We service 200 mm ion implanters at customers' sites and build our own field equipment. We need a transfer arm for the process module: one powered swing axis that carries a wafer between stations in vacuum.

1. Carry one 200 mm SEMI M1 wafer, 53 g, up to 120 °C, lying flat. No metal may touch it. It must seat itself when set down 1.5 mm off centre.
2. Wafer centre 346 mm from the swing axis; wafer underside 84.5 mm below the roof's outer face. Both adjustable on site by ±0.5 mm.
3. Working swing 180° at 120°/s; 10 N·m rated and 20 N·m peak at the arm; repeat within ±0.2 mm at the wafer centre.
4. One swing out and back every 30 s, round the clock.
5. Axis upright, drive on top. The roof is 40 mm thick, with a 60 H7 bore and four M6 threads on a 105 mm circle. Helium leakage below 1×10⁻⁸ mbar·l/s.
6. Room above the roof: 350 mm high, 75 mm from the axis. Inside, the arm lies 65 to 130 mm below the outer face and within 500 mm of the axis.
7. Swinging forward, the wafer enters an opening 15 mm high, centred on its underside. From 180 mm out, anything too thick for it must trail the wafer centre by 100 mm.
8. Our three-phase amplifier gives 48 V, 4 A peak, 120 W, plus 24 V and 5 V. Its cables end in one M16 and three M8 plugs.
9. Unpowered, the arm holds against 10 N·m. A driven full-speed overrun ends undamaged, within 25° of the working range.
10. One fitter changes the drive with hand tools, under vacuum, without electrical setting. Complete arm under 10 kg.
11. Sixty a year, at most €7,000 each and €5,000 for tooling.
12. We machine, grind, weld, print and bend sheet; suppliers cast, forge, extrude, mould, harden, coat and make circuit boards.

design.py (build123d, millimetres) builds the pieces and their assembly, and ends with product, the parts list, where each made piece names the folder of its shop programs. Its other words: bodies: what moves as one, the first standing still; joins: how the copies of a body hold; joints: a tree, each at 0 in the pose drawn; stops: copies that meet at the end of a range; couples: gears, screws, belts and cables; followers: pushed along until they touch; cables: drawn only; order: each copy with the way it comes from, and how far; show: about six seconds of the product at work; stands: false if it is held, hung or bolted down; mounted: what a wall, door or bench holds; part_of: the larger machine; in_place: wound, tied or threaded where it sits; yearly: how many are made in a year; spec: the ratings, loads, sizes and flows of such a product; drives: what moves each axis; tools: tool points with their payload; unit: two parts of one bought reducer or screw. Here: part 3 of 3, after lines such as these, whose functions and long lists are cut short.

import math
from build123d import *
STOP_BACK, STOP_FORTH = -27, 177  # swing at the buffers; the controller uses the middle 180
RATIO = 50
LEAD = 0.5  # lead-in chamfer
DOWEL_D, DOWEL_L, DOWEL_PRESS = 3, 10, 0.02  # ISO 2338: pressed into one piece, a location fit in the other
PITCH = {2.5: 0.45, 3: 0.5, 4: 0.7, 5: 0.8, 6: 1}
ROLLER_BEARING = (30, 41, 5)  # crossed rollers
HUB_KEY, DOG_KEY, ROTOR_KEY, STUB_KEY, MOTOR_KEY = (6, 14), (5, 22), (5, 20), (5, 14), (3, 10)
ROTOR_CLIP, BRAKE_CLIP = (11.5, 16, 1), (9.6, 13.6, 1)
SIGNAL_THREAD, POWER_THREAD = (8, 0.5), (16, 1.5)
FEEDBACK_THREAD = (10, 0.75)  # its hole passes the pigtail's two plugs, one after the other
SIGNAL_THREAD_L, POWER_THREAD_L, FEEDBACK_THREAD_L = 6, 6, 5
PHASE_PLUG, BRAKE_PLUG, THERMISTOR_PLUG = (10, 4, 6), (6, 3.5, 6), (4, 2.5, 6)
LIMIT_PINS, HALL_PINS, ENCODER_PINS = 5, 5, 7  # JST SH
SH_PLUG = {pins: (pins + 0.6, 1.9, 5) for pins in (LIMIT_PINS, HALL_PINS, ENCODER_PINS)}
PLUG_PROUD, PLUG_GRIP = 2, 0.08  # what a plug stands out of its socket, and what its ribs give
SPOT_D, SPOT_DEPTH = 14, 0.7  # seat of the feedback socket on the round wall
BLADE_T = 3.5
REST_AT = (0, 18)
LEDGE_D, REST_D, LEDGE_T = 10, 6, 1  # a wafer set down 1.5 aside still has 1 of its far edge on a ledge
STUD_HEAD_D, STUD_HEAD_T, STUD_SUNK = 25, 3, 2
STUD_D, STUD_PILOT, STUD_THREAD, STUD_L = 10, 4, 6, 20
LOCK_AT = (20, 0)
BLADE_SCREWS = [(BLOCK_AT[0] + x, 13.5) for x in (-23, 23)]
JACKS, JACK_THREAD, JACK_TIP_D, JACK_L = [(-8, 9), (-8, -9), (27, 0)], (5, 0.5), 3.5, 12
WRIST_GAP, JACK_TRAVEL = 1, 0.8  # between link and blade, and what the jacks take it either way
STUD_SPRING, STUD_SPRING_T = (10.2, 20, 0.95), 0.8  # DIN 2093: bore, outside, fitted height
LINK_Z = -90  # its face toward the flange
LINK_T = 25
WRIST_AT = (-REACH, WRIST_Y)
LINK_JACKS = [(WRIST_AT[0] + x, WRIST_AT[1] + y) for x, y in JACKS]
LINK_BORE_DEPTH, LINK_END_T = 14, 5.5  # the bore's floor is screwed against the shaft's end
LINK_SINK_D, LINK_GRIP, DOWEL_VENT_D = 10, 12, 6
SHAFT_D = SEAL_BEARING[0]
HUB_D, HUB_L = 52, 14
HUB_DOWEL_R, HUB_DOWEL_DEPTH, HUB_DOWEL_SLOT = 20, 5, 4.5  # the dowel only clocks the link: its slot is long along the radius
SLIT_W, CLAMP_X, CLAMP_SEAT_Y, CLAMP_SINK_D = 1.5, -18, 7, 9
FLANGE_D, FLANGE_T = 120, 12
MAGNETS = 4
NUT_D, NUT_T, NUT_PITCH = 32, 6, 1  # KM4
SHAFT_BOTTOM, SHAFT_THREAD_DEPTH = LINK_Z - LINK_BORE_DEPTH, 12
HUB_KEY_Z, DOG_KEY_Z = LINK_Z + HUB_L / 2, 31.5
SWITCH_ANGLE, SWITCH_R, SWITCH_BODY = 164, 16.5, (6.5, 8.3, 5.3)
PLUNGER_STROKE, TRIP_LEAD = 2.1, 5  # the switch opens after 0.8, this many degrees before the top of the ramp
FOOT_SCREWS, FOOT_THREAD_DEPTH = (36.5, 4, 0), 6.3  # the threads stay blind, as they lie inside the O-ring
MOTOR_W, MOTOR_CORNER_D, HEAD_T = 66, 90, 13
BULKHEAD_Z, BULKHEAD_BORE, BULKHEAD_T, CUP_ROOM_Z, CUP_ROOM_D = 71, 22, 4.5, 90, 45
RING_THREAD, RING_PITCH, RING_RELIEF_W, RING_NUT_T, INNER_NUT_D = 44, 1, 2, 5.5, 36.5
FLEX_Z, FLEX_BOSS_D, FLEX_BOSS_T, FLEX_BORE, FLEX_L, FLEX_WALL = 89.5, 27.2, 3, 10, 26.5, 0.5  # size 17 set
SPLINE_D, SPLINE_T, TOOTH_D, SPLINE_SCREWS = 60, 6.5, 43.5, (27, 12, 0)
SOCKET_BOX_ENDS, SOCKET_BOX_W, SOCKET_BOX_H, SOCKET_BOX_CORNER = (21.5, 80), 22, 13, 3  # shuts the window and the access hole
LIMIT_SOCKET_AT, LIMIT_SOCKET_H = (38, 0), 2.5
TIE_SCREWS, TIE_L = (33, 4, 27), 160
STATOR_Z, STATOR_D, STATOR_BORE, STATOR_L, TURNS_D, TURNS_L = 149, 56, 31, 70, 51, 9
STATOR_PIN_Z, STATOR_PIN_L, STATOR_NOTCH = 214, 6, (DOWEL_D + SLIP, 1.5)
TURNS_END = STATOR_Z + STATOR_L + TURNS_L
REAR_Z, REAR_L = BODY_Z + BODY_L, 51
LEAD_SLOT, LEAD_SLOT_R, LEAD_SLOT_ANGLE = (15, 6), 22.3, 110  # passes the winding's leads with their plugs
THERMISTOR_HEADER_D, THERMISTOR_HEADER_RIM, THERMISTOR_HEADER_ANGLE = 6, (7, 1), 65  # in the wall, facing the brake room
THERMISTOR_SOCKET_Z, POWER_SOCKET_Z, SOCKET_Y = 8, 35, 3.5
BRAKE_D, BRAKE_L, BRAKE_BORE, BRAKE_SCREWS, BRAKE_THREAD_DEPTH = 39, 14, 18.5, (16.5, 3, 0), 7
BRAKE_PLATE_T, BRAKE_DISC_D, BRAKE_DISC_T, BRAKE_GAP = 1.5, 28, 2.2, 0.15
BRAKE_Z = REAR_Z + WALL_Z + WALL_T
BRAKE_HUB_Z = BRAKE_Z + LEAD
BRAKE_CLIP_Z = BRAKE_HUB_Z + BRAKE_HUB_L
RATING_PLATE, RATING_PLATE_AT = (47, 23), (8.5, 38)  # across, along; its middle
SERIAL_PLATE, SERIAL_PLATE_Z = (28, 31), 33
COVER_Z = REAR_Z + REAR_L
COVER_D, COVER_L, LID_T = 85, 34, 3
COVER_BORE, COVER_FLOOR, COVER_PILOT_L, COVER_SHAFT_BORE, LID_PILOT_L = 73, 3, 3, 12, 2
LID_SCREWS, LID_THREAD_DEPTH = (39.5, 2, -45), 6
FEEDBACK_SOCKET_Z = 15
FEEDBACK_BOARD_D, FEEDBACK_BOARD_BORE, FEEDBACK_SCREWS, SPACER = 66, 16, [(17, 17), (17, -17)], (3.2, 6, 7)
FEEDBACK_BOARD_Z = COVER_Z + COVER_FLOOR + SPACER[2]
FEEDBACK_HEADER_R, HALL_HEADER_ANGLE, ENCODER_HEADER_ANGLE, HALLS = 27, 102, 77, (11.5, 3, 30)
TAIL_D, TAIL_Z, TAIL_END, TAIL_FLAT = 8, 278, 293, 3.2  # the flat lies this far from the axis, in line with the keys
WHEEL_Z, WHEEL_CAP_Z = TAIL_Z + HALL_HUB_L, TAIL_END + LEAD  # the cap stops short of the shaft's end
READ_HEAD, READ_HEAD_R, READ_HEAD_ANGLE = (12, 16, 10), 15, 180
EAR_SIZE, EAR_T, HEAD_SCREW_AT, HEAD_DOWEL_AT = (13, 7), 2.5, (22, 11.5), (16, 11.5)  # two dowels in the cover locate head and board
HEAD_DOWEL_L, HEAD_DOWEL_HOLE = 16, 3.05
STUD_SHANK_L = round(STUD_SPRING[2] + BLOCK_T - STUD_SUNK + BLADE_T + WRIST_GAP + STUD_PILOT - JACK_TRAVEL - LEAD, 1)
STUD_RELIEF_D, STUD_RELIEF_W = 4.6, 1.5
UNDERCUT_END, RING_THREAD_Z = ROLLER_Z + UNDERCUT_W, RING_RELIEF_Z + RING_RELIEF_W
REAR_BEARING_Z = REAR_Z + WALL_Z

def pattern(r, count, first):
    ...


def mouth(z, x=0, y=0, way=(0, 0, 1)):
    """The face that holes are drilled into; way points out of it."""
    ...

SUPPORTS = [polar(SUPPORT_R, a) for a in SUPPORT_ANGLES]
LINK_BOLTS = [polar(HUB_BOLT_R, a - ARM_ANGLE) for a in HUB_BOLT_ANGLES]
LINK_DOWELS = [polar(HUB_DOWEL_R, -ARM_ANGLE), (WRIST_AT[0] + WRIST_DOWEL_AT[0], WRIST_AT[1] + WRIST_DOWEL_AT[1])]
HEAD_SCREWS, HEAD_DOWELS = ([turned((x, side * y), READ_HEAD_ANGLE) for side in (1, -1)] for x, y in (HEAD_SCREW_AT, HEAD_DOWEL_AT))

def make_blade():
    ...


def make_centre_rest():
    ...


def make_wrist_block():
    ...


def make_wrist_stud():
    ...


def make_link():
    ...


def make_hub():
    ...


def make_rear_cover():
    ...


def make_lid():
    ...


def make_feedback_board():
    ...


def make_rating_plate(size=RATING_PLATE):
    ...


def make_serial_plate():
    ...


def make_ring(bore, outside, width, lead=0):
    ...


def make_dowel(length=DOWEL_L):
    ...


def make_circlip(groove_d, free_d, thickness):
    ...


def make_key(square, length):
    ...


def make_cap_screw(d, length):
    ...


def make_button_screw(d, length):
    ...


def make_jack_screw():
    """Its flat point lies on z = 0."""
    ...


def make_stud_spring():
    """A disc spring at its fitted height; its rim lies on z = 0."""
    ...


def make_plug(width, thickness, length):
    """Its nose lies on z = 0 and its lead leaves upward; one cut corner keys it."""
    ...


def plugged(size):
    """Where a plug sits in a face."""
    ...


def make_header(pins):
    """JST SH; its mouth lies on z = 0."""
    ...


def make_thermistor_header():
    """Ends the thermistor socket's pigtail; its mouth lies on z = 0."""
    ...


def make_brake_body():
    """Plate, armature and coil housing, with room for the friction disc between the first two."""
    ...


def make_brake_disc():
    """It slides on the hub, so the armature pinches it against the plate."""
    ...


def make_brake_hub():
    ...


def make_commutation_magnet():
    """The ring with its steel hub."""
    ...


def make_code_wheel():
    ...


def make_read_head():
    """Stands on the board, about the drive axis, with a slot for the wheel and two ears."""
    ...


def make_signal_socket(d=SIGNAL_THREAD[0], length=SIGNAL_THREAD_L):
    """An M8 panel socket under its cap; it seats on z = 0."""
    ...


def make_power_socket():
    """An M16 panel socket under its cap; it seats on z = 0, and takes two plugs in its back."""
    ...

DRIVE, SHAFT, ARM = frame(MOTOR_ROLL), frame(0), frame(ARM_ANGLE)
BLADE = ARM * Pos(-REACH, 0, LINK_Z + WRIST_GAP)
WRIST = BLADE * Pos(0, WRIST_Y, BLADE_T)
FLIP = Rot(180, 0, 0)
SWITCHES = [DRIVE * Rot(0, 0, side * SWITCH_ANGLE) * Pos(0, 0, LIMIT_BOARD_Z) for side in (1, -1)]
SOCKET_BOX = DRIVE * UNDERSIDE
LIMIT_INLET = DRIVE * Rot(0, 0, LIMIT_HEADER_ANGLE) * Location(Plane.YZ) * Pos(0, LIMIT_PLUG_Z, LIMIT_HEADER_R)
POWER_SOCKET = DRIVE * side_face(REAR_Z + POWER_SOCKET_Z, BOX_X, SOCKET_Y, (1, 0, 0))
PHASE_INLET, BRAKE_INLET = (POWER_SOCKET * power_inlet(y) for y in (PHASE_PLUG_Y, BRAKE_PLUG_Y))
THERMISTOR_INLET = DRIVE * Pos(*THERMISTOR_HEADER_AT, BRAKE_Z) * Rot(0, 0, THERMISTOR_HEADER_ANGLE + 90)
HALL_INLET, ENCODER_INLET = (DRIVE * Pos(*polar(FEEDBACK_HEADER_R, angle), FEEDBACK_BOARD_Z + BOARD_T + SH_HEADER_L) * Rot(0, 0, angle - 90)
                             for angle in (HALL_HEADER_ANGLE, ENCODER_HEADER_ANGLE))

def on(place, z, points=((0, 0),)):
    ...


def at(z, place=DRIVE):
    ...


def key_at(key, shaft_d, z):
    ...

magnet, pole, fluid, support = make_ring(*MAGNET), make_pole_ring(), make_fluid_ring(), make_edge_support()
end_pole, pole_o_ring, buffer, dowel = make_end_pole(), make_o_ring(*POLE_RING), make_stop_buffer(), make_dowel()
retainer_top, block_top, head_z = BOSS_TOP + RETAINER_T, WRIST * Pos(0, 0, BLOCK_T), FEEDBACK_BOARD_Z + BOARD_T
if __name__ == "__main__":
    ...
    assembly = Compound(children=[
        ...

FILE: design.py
        at(BRAKE_Z) * make_brake_body(),  # Brake-1
        at(BRAKE_Z + BRAKE_PLATE_T + BRAKE_GAP, SHAFT) * make_brake_disc(),  # Brake disc-1
        at(BRAKE_HUB_Z, SHAFT) * make_brake_hub(),  # Brake hub-1
        at(BRAKE_CLIP_Z) * make_circlip(*BRAKE_CLIP),  # Brake circlip-1
        *[p * make_cap_screw(2.5, 20) for p in on(DRIVE, BRAKE_Z + BRAKE_L, pattern(*BRAKE_SCREWS))],  # Brake screw
        POWER_SOCKET * make_power_socket(),  # Power socket-1
        PHASE_INLET * plugged(PHASE_PLUG) * make_plug(*PHASE_PLUG),  # Phase plug-1
        BRAKE_INLET * plugged(BRAKE_PLUG) * make_plug(*BRAKE_PLUG),  # Brake plug-1
        THERMISTOR_INLET * make_thermistor_header(),  # Thermistor header-1
        THERMISTOR_INLET * plugged(THERMISTOR_PLUG) * make_plug(*THERMISTOR_PLUG),  # Thermistor plug-1
        DRIVE * mouth(REAR_Z + THERMISTOR_SOCKET_Z, MOTOR_W / 2, SOCKET_Y, (1, 0, 0)) * make_signal_socket(),  # Thermistor socket-1
        DRIVE * Pos(RATING_PLATE_AT[0], MOTOR_W / 2, REAR_Z + RATING_PLATE_AT[1]) * Rot(-90, 0, 0) * make_rating_plate(),  # Rating plate-1
        DRIVE * Rot(0, 0, 90) * Pos(0, MOTOR_W / 2, REAR_Z + SERIAL_PLATE_Z) * Rot(-90, 0, 0) * make_serial_plate(),  # Serial plate-1
        at(COVER_Z) * make_rear_cover(),  # Rear cover-1
        *[p * make_cap_screw(3, TIE_L) for p in on(DRIVE, COVER_Z + COVER_FLOOR, pattern(*TIE_SCREWS))],  # Tie screw
        at(TAIL_Z, SHAFT) * make_commutation_magnet(),  # Commutation magnet-1
        *[p * make_ring(*SPACER) for p in on(DRIVE, COVER_Z + COVER_FLOOR, FEEDBACK_SCREWS + HEAD_SCREWS)],  # Feedback spacer
        *[p * make_dowel(HEAD_DOWEL_L) for p in on(DRIVE, head_z + EAR_T - HEAD_DOWEL_L, HEAD_DOWELS)],  # Encoder dowel
        at(FEEDBACK_BOARD_Z) * make_feedback_board(),  # Feedback board-1
        at(head_z) * Rot(0, 0, READ_HEAD_ANGLE) * make_read_head(),  # Encoder head-1
        at(WHEEL_Z, SHAFT) * make_code_wheel(),  # Code wheel-1
        HALL_INLET * make_header(HALL_PINS),  # Feedback header-1
        HALL_INLET * plugged(SH_PLUG[HALL_PINS]) * make_plug(*SH_PLUG[HALL_PINS]),  # Feedback plug-1
        ENCODER_INLET * make_header(ENCODER_PINS),  # Encoder header-1
        ENCODER_INLET * plugged(SH_PLUG[ENCODER_PINS]) * make_plug(*SH_PLUG[ENCODER_PINS]),  # Encoder plug-1
        *[p * make_cap_screw(3, 14) for p in on(DRIVE, head_z, FEEDBACK_SCREWS)],  # Feedback board screw
        *[p * make_cap_screw(3, 16) for p in on(DRIVE, head_z + EAR_T, HEAD_SCREWS)],  # Encoder screw
        DRIVE * mouth(COVER_Z + FEEDBACK_SOCKET_Z, COVER_D / 2 - SPOT_DEPTH, 0, (1, 0, 0)) * make_signal_socket(FEEDBACK_THREAD[0], FEEDBACK_THREAD_L),  # Feedback socket-1
        at(COVER_Z + COVER_L) * make_lid(),  # Lid-1
        *[p * make_button_screw(3, 8) for p in on(DRIVE, COVER_Z + COVER_L + LID_T, pattern(*LID_SCREWS))],  # Lid screw
        key_at(HUB_KEY, SHAFT_D, HUB_KEY_Z) * make_key(*HUB_KEY),  # Hub key-1
        at(LINK_Z, SHAFT) * make_hub(),  # Hub-1
        SHAFT * mouth(LINK_Z + HUB_L / 2, CLAMP_X, CLAMP_SEAT_Y, (0, 1, 0)) * make_cap_screw(5, 20),  # Clamp screw-1
        at(LINK_Z, ARM) * make_link(),  # Link-1
        *[p * FLIP * make_cap_screw(5, 20) for p in on(ARM, LINK_Z - LINK_GRIP, LINK_BOLTS)],  # Link screw
        *[ARM * Pos(*xy, LINK_Z + proud - DOWEL_L) * dowel for xy, proud in zip(LINK_DOWELS, (HUB_DOWEL_DEPTH - LEAD, WRIST_GAP + BLADE_T - JACK_TRAVEL))],  # Link dowel
        at(SHAFT_BOTTOM - LINK_END_T, ARM) * FLIP * make_cap_screw(5, 16),  # Shaft screw-1
        *[p * make_jack_screw() for p in on(ARM, LINK_Z + WRIST_GAP, LINK_JACKS)],  # Jack screw
        BLADE * make_blade(),  # Blade-1
        *[p * support for p in on(BLADE, BLADE_T, SUPPORTS)],  # Edge support
        BLADE * Pos(*REST_AT, BLADE_T) * make_centre_rest(),  # Centre rest-1
        WRIST * make_wrist_block(),  # Wrist block-1
        *[p * make_button_screw(3, 8) for p in on(block_top, 0, BLADE_SCREWS)],  # Blade screw
        block_top * Pos(0, 0, -STUD_SUNK) * make_stud_spring(),  # Stud spring-1

        block_top * Pos(0, 0, STUD_SPRING[2] - STUD_SUNK) * Rot(0, 0, -40) * make_wrist_stud(),  # Wrist stud-1
        block_top * Pos(*LOCK_AT) * make_button_screw(4, 16),  # Wrist screw-1
    ])


# ================================================================ Product
def spot(place, *point):
    return list((place * Pos(*point)).position)


def way(place, *direction):
    return list((Location((0, 0, 0), place.orientation) * Pos(*direction)).position.normalized())


def copies(name, count):
    return [f"{name}-{k}" for k in range(1, count + 1)]


def made(name, material, finish, **more):
    return {name: {"folder": name.lower().replace(" ", "_"), "material": material, "finish": finish, **more}}


def bought(names, sold_as, **more):
    return {name: {"bought": sold_as, **more} for name in names.split(", ")}


def thread(male, d, pitch, start, end):
    return [{"male": male, "d": d, "pitch": pitch, "from": [0, 0, start], "to": [0, 0, end]}]


def put(names, source, travel):
    return {"put": [names] if isinstance(names, str) else names, "from": source, "travel": travel}


def put_sideways(name, screws, lift):
    """Screws that come in from the side and then go down their holes."""
    return [{"put": [f"{name}-{k}"], "path": [[lift, 0, 0], [30 * v for v in way(DRIVE, x, y, 0)]]} for k, (x, y) in enumerate(pattern(*screws), 1)]


def station(place, point, heading):
    return ["drive", spot(place, *point), way(place, *heading)]


def from_plug(inlet):
    return station(inlet, (0, 0, PLUG_PROUD), (0, 0, 1))


def round_axis(*stations):
    """Stations given by radius, angle, z, and the heading there outward, round and along."""
    return [station(DRIVE * Rot(0, 0, angle), (r, 0, z), heading) for r, angle, z, *heading in stations]


def lead(d, finish, *stations):
    return {"d": d, "finish": finish, "through": list(stations)}


AIR, VACUUM = [1, 0, 0], [-1, 0, 0]  # the two ways along the axis
ALUMINIUM, STAINLESS, NUT_STEEL = "aluminium 6061-T6", "stainless steel 303", "free-cutting steel 11SMnPb30"
PAD_PLASTIC = "PPSU"
SHAFT_STEEL = "stainless steel 420"
STEEL = {"material": "steel", "finish": "steel"}
KEY_SIDE, SOCKET_SIDE, BELOW = way(SHAFT, 1, 0, 0), way(DRIVE, 1, 0, 0), way(DRIVE, 0, -1, 0)
CENTRE = spot(DRIVE, 0, 0, 0)
REDUCER = "strain wave reducer CSF-17-50-2A, 50:1, 16 Nm, 34 Nm repeated peak, 70 Nm in a collision, greased"
MOTOR = "frameless brushless servo motor 56 x 70, 8 poles, 48 V 8 A peak, 1.2 Nm, with thermistor, keyway and notch in phase"
BRAKE = "spring-applied brake 39 x 14, 24 V 6 W, 0.32 Nm"
ENCODER = "optical kit encoder, 1024 lines with index, 5 V, wheel hub with 12 mm hexagon"
SWITCH = "sealed microswitch 8.3 x 6.5 x 5.3, long-stroke plunger, normally closed, 24 V 50 mA"
SIGNAL = dict(material="brass", finish="black plastic", threads=thread(True, *SIGNAL_THREAD, 0, -SIGNAL_THREAD_L))
PLUG = {"material": "PA6", "finish": "white plastic"}
POLES = ["End pole-1", *copies("Pole ring", MAGNETS - 1), "End pole-2"]

product = {
    "name": "Wafer process module transfer arm",
    "yearly": 60,
    "part_of": "ion implanter process module",
    "stands": False,
    "mounted": ["Flange-1"],
    "pieces": {
        **made("Blade", ALUMINIUM, "aluminium"),
        **made("Edge support", PAD_PLASTIC, "#96463c plastic"),
        **made("Centre rest", PAD_PLASTIC, "#96463c plastic"),
        **made("Wrist block", ALUMINIUM, "aluminium"),
        **made("Wrist stud", STAINLESS, "stainless steel", threads=thread(True, STUD_THREAD, PITCH[STUD_THREAD], -STUD_SHANK_L - STUD_RELIEF_W, -STUD_L)),
        **made("Link", ALUMINIUM, "aluminium", threads=[{"male": False, "d": STUD_THREAD, "pitch": PITCH[STUD_THREAD], "from": [*WRIST_AT, -STUD_PILOT], "to": [*WRIST_AT, -LINK_T / 2]}]),
        **made("Hub", STAINLESS, "stainless steel"),
        **made("Flange", "stainless steel 304", "stainless steel"),
        **made("Output shaft", SHAFT_STEEL, "stainless steel"),
        **made("Pole ring", "stainless steel 430", "stainless steel"),
        **made("End pole", "stainless steel 430", "stainless steel"),
        **made("Pole spacer", ALUMINIUM, "aluminium"),
        **made("Retainer", "alloy steel 42CrMo4", "blackened steel"),
        **made("Stop dog", "alloy steel 42CrMo4", "blackened steel"),
        **made("Stop buffer", "TPU", "black plastic"),  # 74 Shore D: it bears 28 MPa at 10% of squeeze and 50 MPa at 30%
        **made("Limit board", "FR4", "green plastic"),
        **made("Drive housing", STAINLESS, "stainless steel", threads=thread(False, RING_THREAD, RING_PITCH, RING_THREAD_Z - FLANGE_T, CUP_ROOM_Z - LEAD - FLANGE_T)),
        **made("Socket box", ALUMINIUM, "aluminium"),
        **made("Reducer shaft", "alloy steel 42CrMo4", "blackened steel", threads=thread(True, ROLLER_BEARING[0], RING_PITCH, RING_THREAD_Z - FLEX_Z, 0)),
        **made("Inner ring nut", NUT_STEEL, "blackened steel", threads=thread(False, ROLLER_BEARING[0], RING_PITCH, 0, RING_NUT_T)),
        **made("Outer ring nut", NUT_STEEL, "blackened steel", threads=thread(True, RING_THREAD, RING_PITCH, 0, RING_NUT_T)),
        **made("Front shield", ALUMINIUM, "black paint"),
        **made("Bearing plate", "stainless steel 304", "stainless steel"),
        **made("Motor body", "aluminium 6063-T6", "black paint"),
        **made("Rear shield", ALUMINIUM, "black paint"),
        **made("Rotor shaft", "alloy steel 42CrMo4", "blackened steel"),
        **made("Rear cover", ALUMINIUM, "black paint"),
        **made("Lid", ALUMINIUM, "grey paint"),
        **made("Feedback board", "FR4", "green plastic"),
        **made("Rating plate", "aluminium 5052-H32", "aluminium"),
        **made("Serial plate", "aluminium 5052-H32", "aluminium"),
        **bought("Shaft bearing outer ring, Shaft bearing inner ring", "ball bearing 16004-2Z, 20 x 42 x 8", **STEEL),  # the first has vacuum grease
        **bought("Front bearing outer ring, Front bearing inner ring", "BEARING 6201"),
        **bought("Rear bearing outer ring, Rear bearing inner ring", "BEARING 6001"),  # its outer ring floats on the wave spring
        **bought("Roller bearing outer ring, Roller bearing inner ring", "crossed roller bearing RAU3005, 30 x 41 x 5", **STEEL),  # its fits take up its play
        **bought("Flange O-ring", "ORING 86.3x3.53", material="rubber FKM"),
        **bought("Pole O-ring", "ORING 39.5x1.5", material="rubber FKM"),
        **bought("Gear O-ring", "ORING 61x1", material="rubber NBR"),
        **bought("Output seal, Input seal", "lip seal G 18x24x3", material="rubber NBR", finish="black rubber"),
        **bought("Ring magnet", "SmCo ring magnet 41.5 x 27 x 2", material="steel", finish="dark grey paint", grams=13),
        **bought("Fluid ring", "magnetic sealing fluid, PFPE base, one charge", material="PFPE oil", finish="black plastic", grams=0.04),
        **bought("Locknut", "locknut KM4 M20x1", **STEEL, threads=thread(False, SHAFT_D, NUT_PITCH, 0, NUT_T)),
        **bought("Preload spring", "wave spring 41 x 34, free height 3, 130 N at 1.5", material="stainless spring steel 301", finish="stainless steel", grams=2),
        **bought("Rear bearing spring", "wave spring 27.5 x 22, free height 2.2, 45 N at 1", material="spring steel", finish="steel", grams=0.5),
        **bought("Stud spring", "disc spring DIN 2093 B 20, 20 x 10.2 x 0.8, free height 1.35, 690 N at 0.95", material="stainless spring steel 301", finish="stainless steel"),
        **bought("Retainer dowel, Link dowel", f"ISO2338 {DOWEL_D}x{DOWEL_L}", finish="stainless steel"),
        **bought("Stator pin", f"ISO2338 {DOWEL_D}x{STATOR_PIN_L}"),
        **bought("Encoder dowel", f"ISO2338 {DOWEL_D}x{HEAD_DOWEL_L}"),
        **bought("Hub key", "parallel key DIN 6885 A 6x6x14", material="stainless steel 316", finish="stainless steel"),
        **bought("Dog key", "parallel key DIN 6885 A 5x5x22", **STEEL),
        **bought("Rotor key", "parallel key DIN 6885 A 5x5x20", **STEEL),
        **bought("Reducer key", "parallel key DIN 6885 A 5x5x14", **STEEL),
        **bought("Motor key", "parallel key DIN 6885 A 3x3x10", **STEEL),
        **bought("Rotor circlip", "circlip DIN 471 12x1", material="spring steel", finish="blackened steel", flexible=True),
        **bought("Brake circlip", "circlip DIN 471 10x1", material="spring steel", finish="blackened steel", flexible=True),
        **bought("Home magnet", "MAGNET 4x2"),
        **bought("Limit switch, Switch plunger", SWITCH, material="PBT-GF30", finish="black plastic"),
        **bought("Limit header", "keyed header JST SH 5-pin, side entry, 50 V 1 A", **PLUG),
        **bought("Limit plug, Feedback plug", "keyed plug JST SH 5-pin, 50 V 1 A", **PLUG),
        **bought("Feedback header", "keyed header JST SH 5-pin, top entry, 50 V 1 A", **PLUG),
        **bought("Encoder header", "keyed header JST SH 7-pin, top entry, 50 V 1 A", **PLUG),
        **bought("Encoder plug", "keyed plug JST SH 7-pin, 50 V 1 A", **PLUG),
        **bought("Phase plug", "keyed plug 3-pin, 250 V 8 A", **PLUG),
        **bought("Brake plug", "keyed plug 2-pin, 250 V 3 A", **PLUG),
        **bought("Thermistor header", "keyed push-in header 2-pin, for a 6 hole, 50 V 1 A", **PLUG),
        **bought("Thermistor plug", "keyed plug 2-pin, 50 V 1 A", **PLUG),
        **bought("Feedback spacer", "spacer 3.2 x 6 x 7", material="brass", finish="brass"),
        **bought("Coupling", "short double disc-pack coupling 46 x 40 with keyed clamp hubs, bores 17, 35 Nm, 52 Nm peak", material="aluminium", finish="aluminium", grams=130),
        **bought("Circular spline", REDUCER, **STEEL, grams=68),
        **bought("Flexspline", REDUCER, **STEEL, grams=32),
        **bought("Wave generator", REDUCER, **STEEL, grams=70),
        **bought("Stator", MOTOR, material="steel", finish="copper", grams=950),
        **bought("Rotor", MOTOR, **STEEL, grams=295),
        **bought("Brake", BRAKE, **STEEL, grams=85),
        **bought("Brake disc", BRAKE, **STEEL, grams=5),
        **bought("Brake hub", "hexagon hub 15 x 12, bore 10 with keyway", **STEEL),
        **bought("Encoder head", ENCODER, material="PC", finish="black plastic", grams=3),
        **bought("Code wheel", ENCODER, material="aluminium", finish="stainless steel", grams=6),
        **bought("Commutation magnet", "ring magnet 26 x 4 moulded on a steel hub, bore 8, 8 poles, the flat of its bore on a north pole", material="steel",
                 finish="dark grey paint", grams=11),
        **bought("End washer", "large washer 3.2 x 12 x 1", **STEEL),
        **bought("Power socket", "keyed panel socket M16x1.5 with cap and rear plug-in, 6-pin, 250 V 10 A", material="brass", finish="black plastic", grams=45,
                 threads=thread(True, *POWER_THREAD, 0, -POWER_THREAD_L)),
        **bought("Feedback socket", "keyed panel socket M8 with cap, rear thread M10x0.75 and potted pigtail, 12-pin, 30 V 1 A", material="brass", finish="black plastic", grams=7,
                 threads=thread(True, *FEEDBACK_THREAD, 0, -FEEDBACK_THREAD_L)),
        **bought("Thermistor socket", "keyed panel socket M8x0.5 with cap and potted pigtail, 3-pin, 50 V 4 A", **SIGNAL, grams=7),
        **bought("Limit socket", "keyed flush panel socket M8x0.5 with potted pigtail, 5-pin, 30 V 3 A", **SIGNAL, grams=2.5),
        # Screws and nuts in air are set with threadlocker; those in vacuum are vented and have a locking pellet
        **bought("Limit board screw", "ISO4762 M2.5x6"),
        **bought("Brake screw", "ISO4762 M2.5x20"),
        **bought("End screw", "ISO4762 M3x8"),
        **bought("Spline screw", "ISO7380 M3x12"),
        **bought("Feedback board screw", "ISO4762 M3x14"),
        **bought("Encoder screw, Socket box screw", "ISO4762 M3x16"),
        **bought("Tie screw", f"through bolt M3 x {TIE_L}, socket head", **STEEL, threads=thread(True, 3, PITCH[3], 18 - TIE_L, -TIE_L)),
        **bought("Flexspline screw", "ISO4762 M5x8"),
        **bought("Shaft screw", "ISO4762 M5x16", finish="stainless steel"),
        **bought("Motor screw, Clamp screw, Link screw", "ISO4762 M5x20", finish="stainless steel"),
        **bought("Retainer screw, Lid screw", "ISO7380 M3x8"),
        **bought("Wrist screw", "ISO7380 M4x16", finish="stainless steel"),
        **bought("Foot screw", "ISO7380 M5x10", finish="stainless steel"),
        **bought("Jack screw", "set screw M5x0.5 x 12, flat point, with locking pellet", material="stainless steel 316", finish="stainless steel",
                 threads=thread(True, *JACK_THREAD, 0, -JACK_L)),
        **bought("Blade screw", "ISO7380 M3x8", finish="stainless steel"),
        **bought("Plate screw", "ISO10642 M3x20"),
    },
    "bodies": {
        "drive": ["Flange-1"],
        "arm": ["Output shaft-1", *copies("Shaft bearing inner ring", 2), "Locknut-1", "Dog key-1", "Stop dog-1", "Home magnet-1", "Coupling-1",
                "Reducer shaft-1", "Reducer key-1", "Roller bearing inner ring-1", "Inner ring nut-1", "Flexspline-1", *copies("Flexspline screw", 6),
                "Hub key-1", "Hub-1", "Clamp screw-1", "Link-1", *copies("Link screw", 4), *copies("Link dowel", 2), "Shaft screw-1", *copies("Jack screw", 3),
                "Blade-1", *copies("Edge support", 4), "Centre rest-1", "Wrist block-1", *copies("Blade screw", 2), "Stud spring-1", "Wrist stud-1", "Wrist screw-1"],
        "rotor": ["Rotor shaft-1", "Rotor-1", "Front bearing inner ring-1", "Rear bearing inner ring-1", "Rotor circlip-1", "Wave generator-1",
                  *copies("Motor key", 2), "Rotor key-1", "Brake hub-1", "Brake circlip-1", "Brake disc-1", "Commutation magnet-1", "Code wheel-1",
                  "End washer-1", *copies("End screw", 2)],
        "back plunger": ["Switch plunger-1"],
        "forth plunger": ["Switch plunger-2"],
    },
    "joins": [
        *[[ring, "Output shaft-1", "press"] for ring in copies("Shaft bearing inner ring", 2)],
        ["Flange O-ring-1", "Flange-1", "press"],  # its stretch holds it until the chamber wall squeezes it
        *[[magnet, pole, "magnet"] for k, magnet in enumerate(copies("Ring magnet", MAGNETS)) for pole in POLES[k:k + 2]],
        ["Retainer dowel-1", "Flange-1", "press"],
        *[[buffer, "Retainer-1", "press"] for buffer in copies("Stop buffer", 2)],
        ["Home magnet-1", "Stop dog-1", "glue"],
        *[[part, "Limit board-1", "solder"] for part in (*copies("Limit switch", 2), "Limit header-1")],
        ["Coupling-1", "Output shaft-1", "clamp"],
        ["Coupling-1", "Reducer shaft-1", "clamp"],
        ["Roller bearing inner ring-1", "Reducer shaft-1", "press"],
        ["Roller bearing outer ring-1", "Drive housing-1", "press"],
        ["Output seal-1", "Drive housing-1", "press"],
        ["Input seal-1", "Front shield-1", "press"],
        ["Front bearing inner ring-1", "Rotor shaft-1", "press"],
        ["Rear bearing inner ring-1", "Rotor shaft-1", "press"],
        ["Rotor-1", "Rotor shaft-1", "glue"],
        ["Stator-1", "Motor body-1", "press"],  # a shrink fit
        ["Stator pin-1", "Motor body-1", "press"],
        ["Thermistor header-1", "Rear shield-1", "press"],
        ["Thermistor plug-1", "Thermistor header-1", "press"],
        *[[plug, "Power socket-1", "press"] for plug in ("Phase plug-1", "Brake plug-1")],
        ["Limit plug-1", "Limit header-1", "press"],
        *[[f"{name} plug-1", f"{name} header-1", "press"] for name in ("Feedback", "Encoder")],
        *[[pin, "Rear cover-1", "press"] for pin in copies("Encoder dowel", 2)],
        *[[part, "Feedback board-1", "solder"] for part in ("Encoder head-1", "Feedback header-1", "Encoder header-1")],
        *[[plate, "Rear shield-1", "glue"] for plate in ("Rating plate-1", "Serial plate-1")],
        ["Hub-1", "Output shaft-1", "clamp"],
        *[[pin, "Link-1", "press"] for pin in copies("Link dowel", 2)],
        *[[pad, "Blade-1", "press"] for pad in (*copies("Edge support", 4), "Centre rest-1")],
    ],
    "joints": [
        {"name": "swing", "type": "hinge", "on": "drive", "moves": "arm", "at": CENTRE, "axis": VACUUM, "range": [STOP_BACK, STOP_FORTH]},
        {"name": "rotor", "type": "hinge", "on": "drive", "moves": "rotor", "at": spot(DRIVE, 0, 0, STATOR_Z), "axis": VACUUM},
        *[{"name": f"{end} limit", "type": "slide", "on": "drive", "moves": f"{end} plunger", "at": spot(p, SWITCH_R, 0, -SWITCH_BODY[2] / 2),
           "axis": way(p, 1, 0, 0), "range": [0, PLUNGER_STROKE]} for end, p in zip(("back", "forth"), SWITCHES)],
    ],
    "stops": [{"joint": "swing", "at": STOP_BACK, "between": ["Stop dog-1", "Stop buffer-1"]},
              {"joint": "swing", "at": STOP_FORTH, "between": ["Stop dog-1", "Stop buffer-2"]}],
    "couples": [{"follows": "rotor", "drive": "swing", "ratio": -RATIO, "between": ["Wave generator-1", "Flexspline-1"], "unit": True}],
    "followers": [{"joint": "back limit", "between": ["Switch plunger-1", "Stop dog-1"], "toward": -1},
                  {"joint": "forth limit", "between": ["Switch plunger-2", "Stop dog-1"], "toward": -1}],
    # The amplifier limits the current to 4 A: 22 to 24 Nm in a stall.
    # Driven into a buffer at full speed, the arm stops in about 6 degrees, with under 50 Nm in coupling and reducer.
    "drives": [{"joint": "swing", "by": ["Stator-1", "Rotor-1"], "rated": 10, "peak": 20, "speed": 120, "brake": True}],
    "tools": [{"on": "Blade-1", "at": spot(BLADE, 0, 0, BLADE_T + LEDGE_T), "payload_kg": 0.053}],
    # The amplifier and the stop circuit stand in the implanter's cabinet; the cables end at the four sockets.
    # 48 V, 4 A peak, amplifier's fused bridge: power socket, phase plug and cable, stator.
    # 24 V, 0.25 A, amplifier's brake output: power socket, brake plug and cable, brake. The stop button drops both rails.
    # Amplifier's temperature input: thermistor socket, pigtail, header, plug and cable, winding.
    # 5 V, 0.2 A, amplifier's feedback port: feedback socket and pigtail, feedback plug (supply and Hall latches), encoder plug, feedback board.
    # 24 V, 0.05 A, amplifier's inputs: limit socket, cable and plug, limit board; each switch opens one enable chain, and home switches 24 V.
    "cables": [
        lead(3, "orange rubber", from_plug(PHASE_INLET), *round_axis(
            (23, 28, REAR_Z + POWER_SOCKET_Z + 1, 0, 1, 0.2), (23.5, 60, BRAKE_Z + 14, 0, 1, 0.1), (23, 92, BRAKE_Z + 12, 0, 1, -0.3),
            (LEAD_SLOT_R, LEAD_SLOT_ANGLE + 7, BRAKE_Z, 0, 0, -1), (22, LEAD_SLOT_ANGLE + 7, TURNS_END, 0, 0, -1))),
        lead(1.6, "blue rubber", from_plug(BRAKE_INLET), *round_axis(
            (24, -10, REAR_Z + POWER_SOCKET_Z, 0, -1, 0), (25, -55, BRAKE_Z + 9, 0, -1, 0), (25, -94, BRAKE_Z + 9, 0, -1, 0), (BRAKE_D / 2, -115, BRAKE_Z + 9, -1, -0.2, 0))),
        lead(1.2, "white rubber", from_plug(THERMISTOR_INLET), *round_axis(
            (LEAD_SLOT_R, 82, BRAKE_Z + 7, 0, 1, 0), (LEAD_SLOT_R, LEAD_SLOT_ANGLE - 10, BRAKE_Z, 0, 0, -1), (22, LEAD_SLOT_ANGLE - 10, TURNS_END, 0, 0, -1))),
        lead(1.2, "white rubber", station(DRIVE, (MOTOR_W / 2 - SIGNAL_THREAD_L, SOCKET_Y, REAR_Z + THERMISTOR_SOCKET_Z), (-1, 0, 0)), *round_axis(
            (22.5, 21, REAR_Z + THERMISTOR_SOCKET_Z, 0, 1, 0), (LEAD_SLOT_R, 52, REAR_Z + THERMISTOR_SOCKET_Z, 0, 1, 0),
            (LEAD_SLOT_R, THERMISTOR_HEADER_ANGLE, REAR_BEARING_Z - THERMISTOR_HEADER_RIM[1], 0, 0, 1))),
        *[lead(2, "grey rubber", from_plug(inlet), *round_axis(
            (r, angle - 22, COVER_Z + 28, 0, -1, 0), (r, 24, COVER_Z + 24, 0, -1, -0.5),
            (COVER_D / 2 - SPOT_DEPTH - FEEDBACK_THREAD_L, 0, COVER_Z + FEEDBACK_SOCKET_Z + up, 1, -0.2, -0.3)))
          for inlet, angle, r, up in ((HALL_INLET, HALL_HEADER_ANGLE, 30, 2), (ENCODER_INLET, ENCODER_HEADER_ANGLE, 26, -0.5))],
        # The limit lead and its slack lie outside the housing's wall, clear of the coupling.
        lead(1.6, "grey rubber", from_plug(LIMIT_INLET), *[station(SOCKET_BOX, point, heading) for point, heading in [
            ((33.5, 3, 2.5), (1, 0.9, 0.2)), ((46, 7.5, 2), (1, 0, 0)), ((51, 2.5, 2.5), (0, -1, 0)), ((43, -2.5, 1.5), (-1, 0.5, 0)),
            ((*LIMIT_SOCKET_AT, SOCKET_BOX_H - SIGNAL_THREAD_L), (0, 0, 1))]]),
    ],
    "order": [
        {"put": ["Flange-1"]},
        put(["Shaft bearing outer ring-1", "Shaft bearing inner ring-1"], AIR, 60),
        put("Pole spacer-1", AIR, 50),
        *[step for k, pole in enumerate(POLES, 1) for step in (
            {"group": f"pole {k}", "steps": [{"put": [pole]}, put(f"Pole O-ring-{k}", VACUUM, 6)]},
            put(f"@pole {k}", AIR, 50),
            *[put(f"Ring magnet-{k}", AIR, 45)] * (k <= MAGNETS))],
        {"put": copies("Fluid ring", 2 * MAGNETS), "in_place": "poured"},
        put("Pole spacer-2", AIR, 20),
        put("Output shaft-1", AIR, 130),
        put(["Shaft bearing outer ring-2", "Shaft bearing inner ring-2"], AIR, 50),
        put("Locknut-1", AIR, 35),
        put("Dog key-1", KEY_SIDE, 25),
        put("Preload spring-1", AIR, 35),
        put("Retainer dowel-1", AIR, 35),
        {"group": "retainer", "steps": [{"put": ["Retainer-1"]}, put(copies("Stop buffer", 2), AIR, 15)]},
        put("@retainer", AIR, 35),
        put(copies("Retainer screw", 3), AIR, 15),
        {"group": "dog", "steps": [{"put": ["Stop dog-1"]}, put("Home magnet-1", AIR, 12)]},
        put("@dog", AIR, 30),
        {"group": "limit board", "steps": [{"put": ["Limit board-1"]}, put(["Limit switch-1", "Switch plunger-1"], VACUUM, 10),
                                           put(["Limit switch-2", "Switch plunger-2"], VACUUM, 10), put("Limit header-1", AIR, 10)]},
        put("@limit board", AIR, 30),
        put(copies("Limit board screw", 2), AIR, 15),
        {"group": "reducer", "steps": [
            {"put": ["Drive housing-1"]},
            {"group": "reducer shaft", "steps": [{"put": ["Reducer shaft-1"]}, put(["Roller bearing outer ring-1", "Roller bearing inner ring-1"], AIR, 20),
                                                 put("Inner ring nut-1", AIR, 15)]},
            # A sleeve passes over the inner nut and presses on the outer ring alone.
            put("@reducer shaft", AIR, 65),
            put("Outer ring nut-1", AIR, 35),
            put("Output seal-1", VACUUM, 70),
            {"put": ["Reducer key-1"], "path": [[0, 6, 0], [-60, 0, 0]]},
            # Clamped through the access hole; from here on the coupling comes and goes with the drive.
            put("Coupling-1", VACUUM, 65),
            put("Flexspline-1", AIR, 30),
            put(copies("Flexspline screw", 6), AIR, 40),
            put("Circular spline-1", AIR, 15),
            put(copies("Spline screw", SPLINE_SCREWS[1]), AIR, 20)]},
        put("@reducer", AIR, 65),
        *put_sideways("Foot screw", FOOT_SCREWS, 12),
        # The coupling is clamped to the output shaft and the limit lead plugged in through the window; the box then shuts it and the access hole.
        put("Limit plug-1", BELOW, 15),
        {"group": "socket box", "steps": [{"put": ["Socket box-1"]}, put("Limit socket-1", BELOW, 10)]},
        put("@socket box", BELOW, 20),
        put(copies("Socket box screw", 2), BELOW, 20),
        put("Gear O-ring-1", AIR, 10),
        # The front shield is bolted on while a straight driver reaches its screws; the rest of the motor is built on to it.
        {"group": "motor front", "steps": [
            {"put": ["Front shield-1"]},
            put(["Front bearing outer ring-1", "Front bearing inner ring-1"], AIR, 15),
            put("Bearing plate-1", AIR, 10),
            put(copies("Plate screw", 4), VACUUM, 30),
            {"group": "rotor", "steps": [{"put": ["Rotor shaft-1"]}, put("Rotor key-1", KEY_SIDE, 10), put("Rotor-1", AIR, 150),
                                         put(["Rear bearing outer ring-1", "Rear bearing inner ring-1"], AIR, 65)]},
            put("@rotor", AIR, 40),
            put("Rotor circlip-1", VACUUM, 25),
            put("Input seal-1", VACUUM, 25),
            {"put": ["Motor key-1"], "path": [[0, 3, 0], [-20, 0, 0]]},
            put("Wave generator-1", VACUUM, 25),
            put("End washer-1", VACUUM, 10),
            put("End screw-1", VACUUM, 15)]},
        put("@motor front", AIR, 25),
        put(copies("Motor screw", 4), AIR, 30),
        {"group": "stator", "steps": [{"put": ["Motor body-1"]}, put("Stator pin-1", BELOW, 10), put("Stator-1", AIR, 90)]},
        put("@stator", AIR, 180),
        put("Rear bearing spring-1", AIR, 55),
        put("Motor key-2", KEY_SIDE, 10),
        # Both sockets are screwed into the loose shield; the winding's leads come up through its slot as it goes on.
        {"group": "rear shield", "steps": [{"put": ["Rear shield-1"]}, put(["Power socket-1", "Thermistor socket-1"], SOCKET_SIDE, 15),
                                           put("Thermistor header-1", VACUUM, 35)]},
        put("@rear shield", AIR, 80),
        # All three plugs go in while the brake room is open and empty; the brake waits on its lead.
        put("Thermistor plug-1", AIR, 35),
        *[{"put": [plug], "path": [[-14 * v for v in SOCKET_SIDE], [45, 0, 0]]} for plug in ("Phase plug-1", "Brake plug-1")],
        put("Brake hub-1", AIR, 50),
        put(["Brake-1", "Brake disc-1"], AIR, 50),
        put(copies("Brake screw", 3), AIR, 35),
        # The disc's hexagon won't pass the circlip's lugs, so the circlip goes on last, in the brake's bore.
        put("Brake circlip-1", AIR, 40),
        # The feedback socket's plugs are fed through its hole and turn freely with it as it is screwed into the loose cover.
        {"group": "rear cover", "steps": [{"put": ["Rear cover-1"]}, put(copies("Encoder dowel", 2), AIR, 40), put("Feedback socket-1", SOCKET_SIDE, 10)]},
        put("@rear cover", AIR, 30),
        put(copies("Tie screw", 4), AIR, 195),
        put("Commutation magnet-1", AIR, 35),
        put(copies("Feedback spacer", 4), AIR, 35),
        {"group": "feedback", "steps": [{"put": ["Feedback board-1"]}, put(["Feedback header-1", "Encoder header-1"], AIR, 10),
                                        put(["Encoder head-1", "Code wheel-1"], AIR, 15)]},
        put("@feedback", AIR, 30),
        put([*copies("Feedback board screw", 2), *copies("Encoder screw", 2)], AIR, 40),
        put("End screw-2", AIR, 25),
        put(["Feedback plug-1", "Encoder plug-1"], AIR, 25),
        put("Lid-1", AIR, 10),
        put(copies("Lid screw", 2), AIR, 15),
        put("Rating plate-1", way(DRIVE, 0, 1, 0), 15),
        put("Serial plate-1", way(DRIVE, -1, 0, 0), 15),
        put("Flange O-ring-1", VACUUM, 115),
        put("Hub key-1", KEY_SIDE, 10),
        {"group": "link", "steps": [{"put": ["Link-1"]}, put(copies("Link dowel", 2), AIR, 15), put(copies("Jack screw", 3), VACUUM, 20),
                                    put("Hub-1", AIR, 10), put(copies("Link screw", 4), VACUUM, 40)]},
        # The shaft screw draws the link on to the shaft's end; the hub is clamped last.
        put("@link", VACUUM, 35),
        put("Shaft screw-1", VACUUM, 25),
        put("Clamp screw-1", way(SHAFT, 0, 1, 0), 40),
        {"group": "blade", "steps": [{"put": ["Blade-1"]}, put([*copies("Edge support", 4), "Centre rest-1"], AIR, 10),
                                     put("Wrist block-1", AIR, 10), put(copies("Blade screw", 2), AIR, 15)]},
        put("@blade", AIR, 10),
        put("Stud spring-1", AIR, 10),
        put("Wrist stud-1", AIR, 25),
        # With the axis upright and a gauge wafer on, level, height and reach are set; the wrist screw then locks them.
        put("Wrist screw-1", AIR, 20),
    ],
    "show": [{"move": {"swing": 15}, "seconds": 0.6}, {"move": {"swing": 15}, "seconds": 0.6}, {"move": {"swing": 115}, "seconds": 1.8},
             {"move": {"swing": 115}, "seconds": 1}, {"move": {"swing": 0}, "seconds": 2}],
    "spec": {"grams": 7500, "volts": 48, "watts": 120, "mates": [["Flange-1", "PCD 105"]],
             "loads": [{"joint": "swing", "newton_metres": 20}, {"on": "Blade-1", "newtons": 0.53, "way": VACUUM, "at": spot(BLADE, 0, 0, BLADE_T)}]},
}
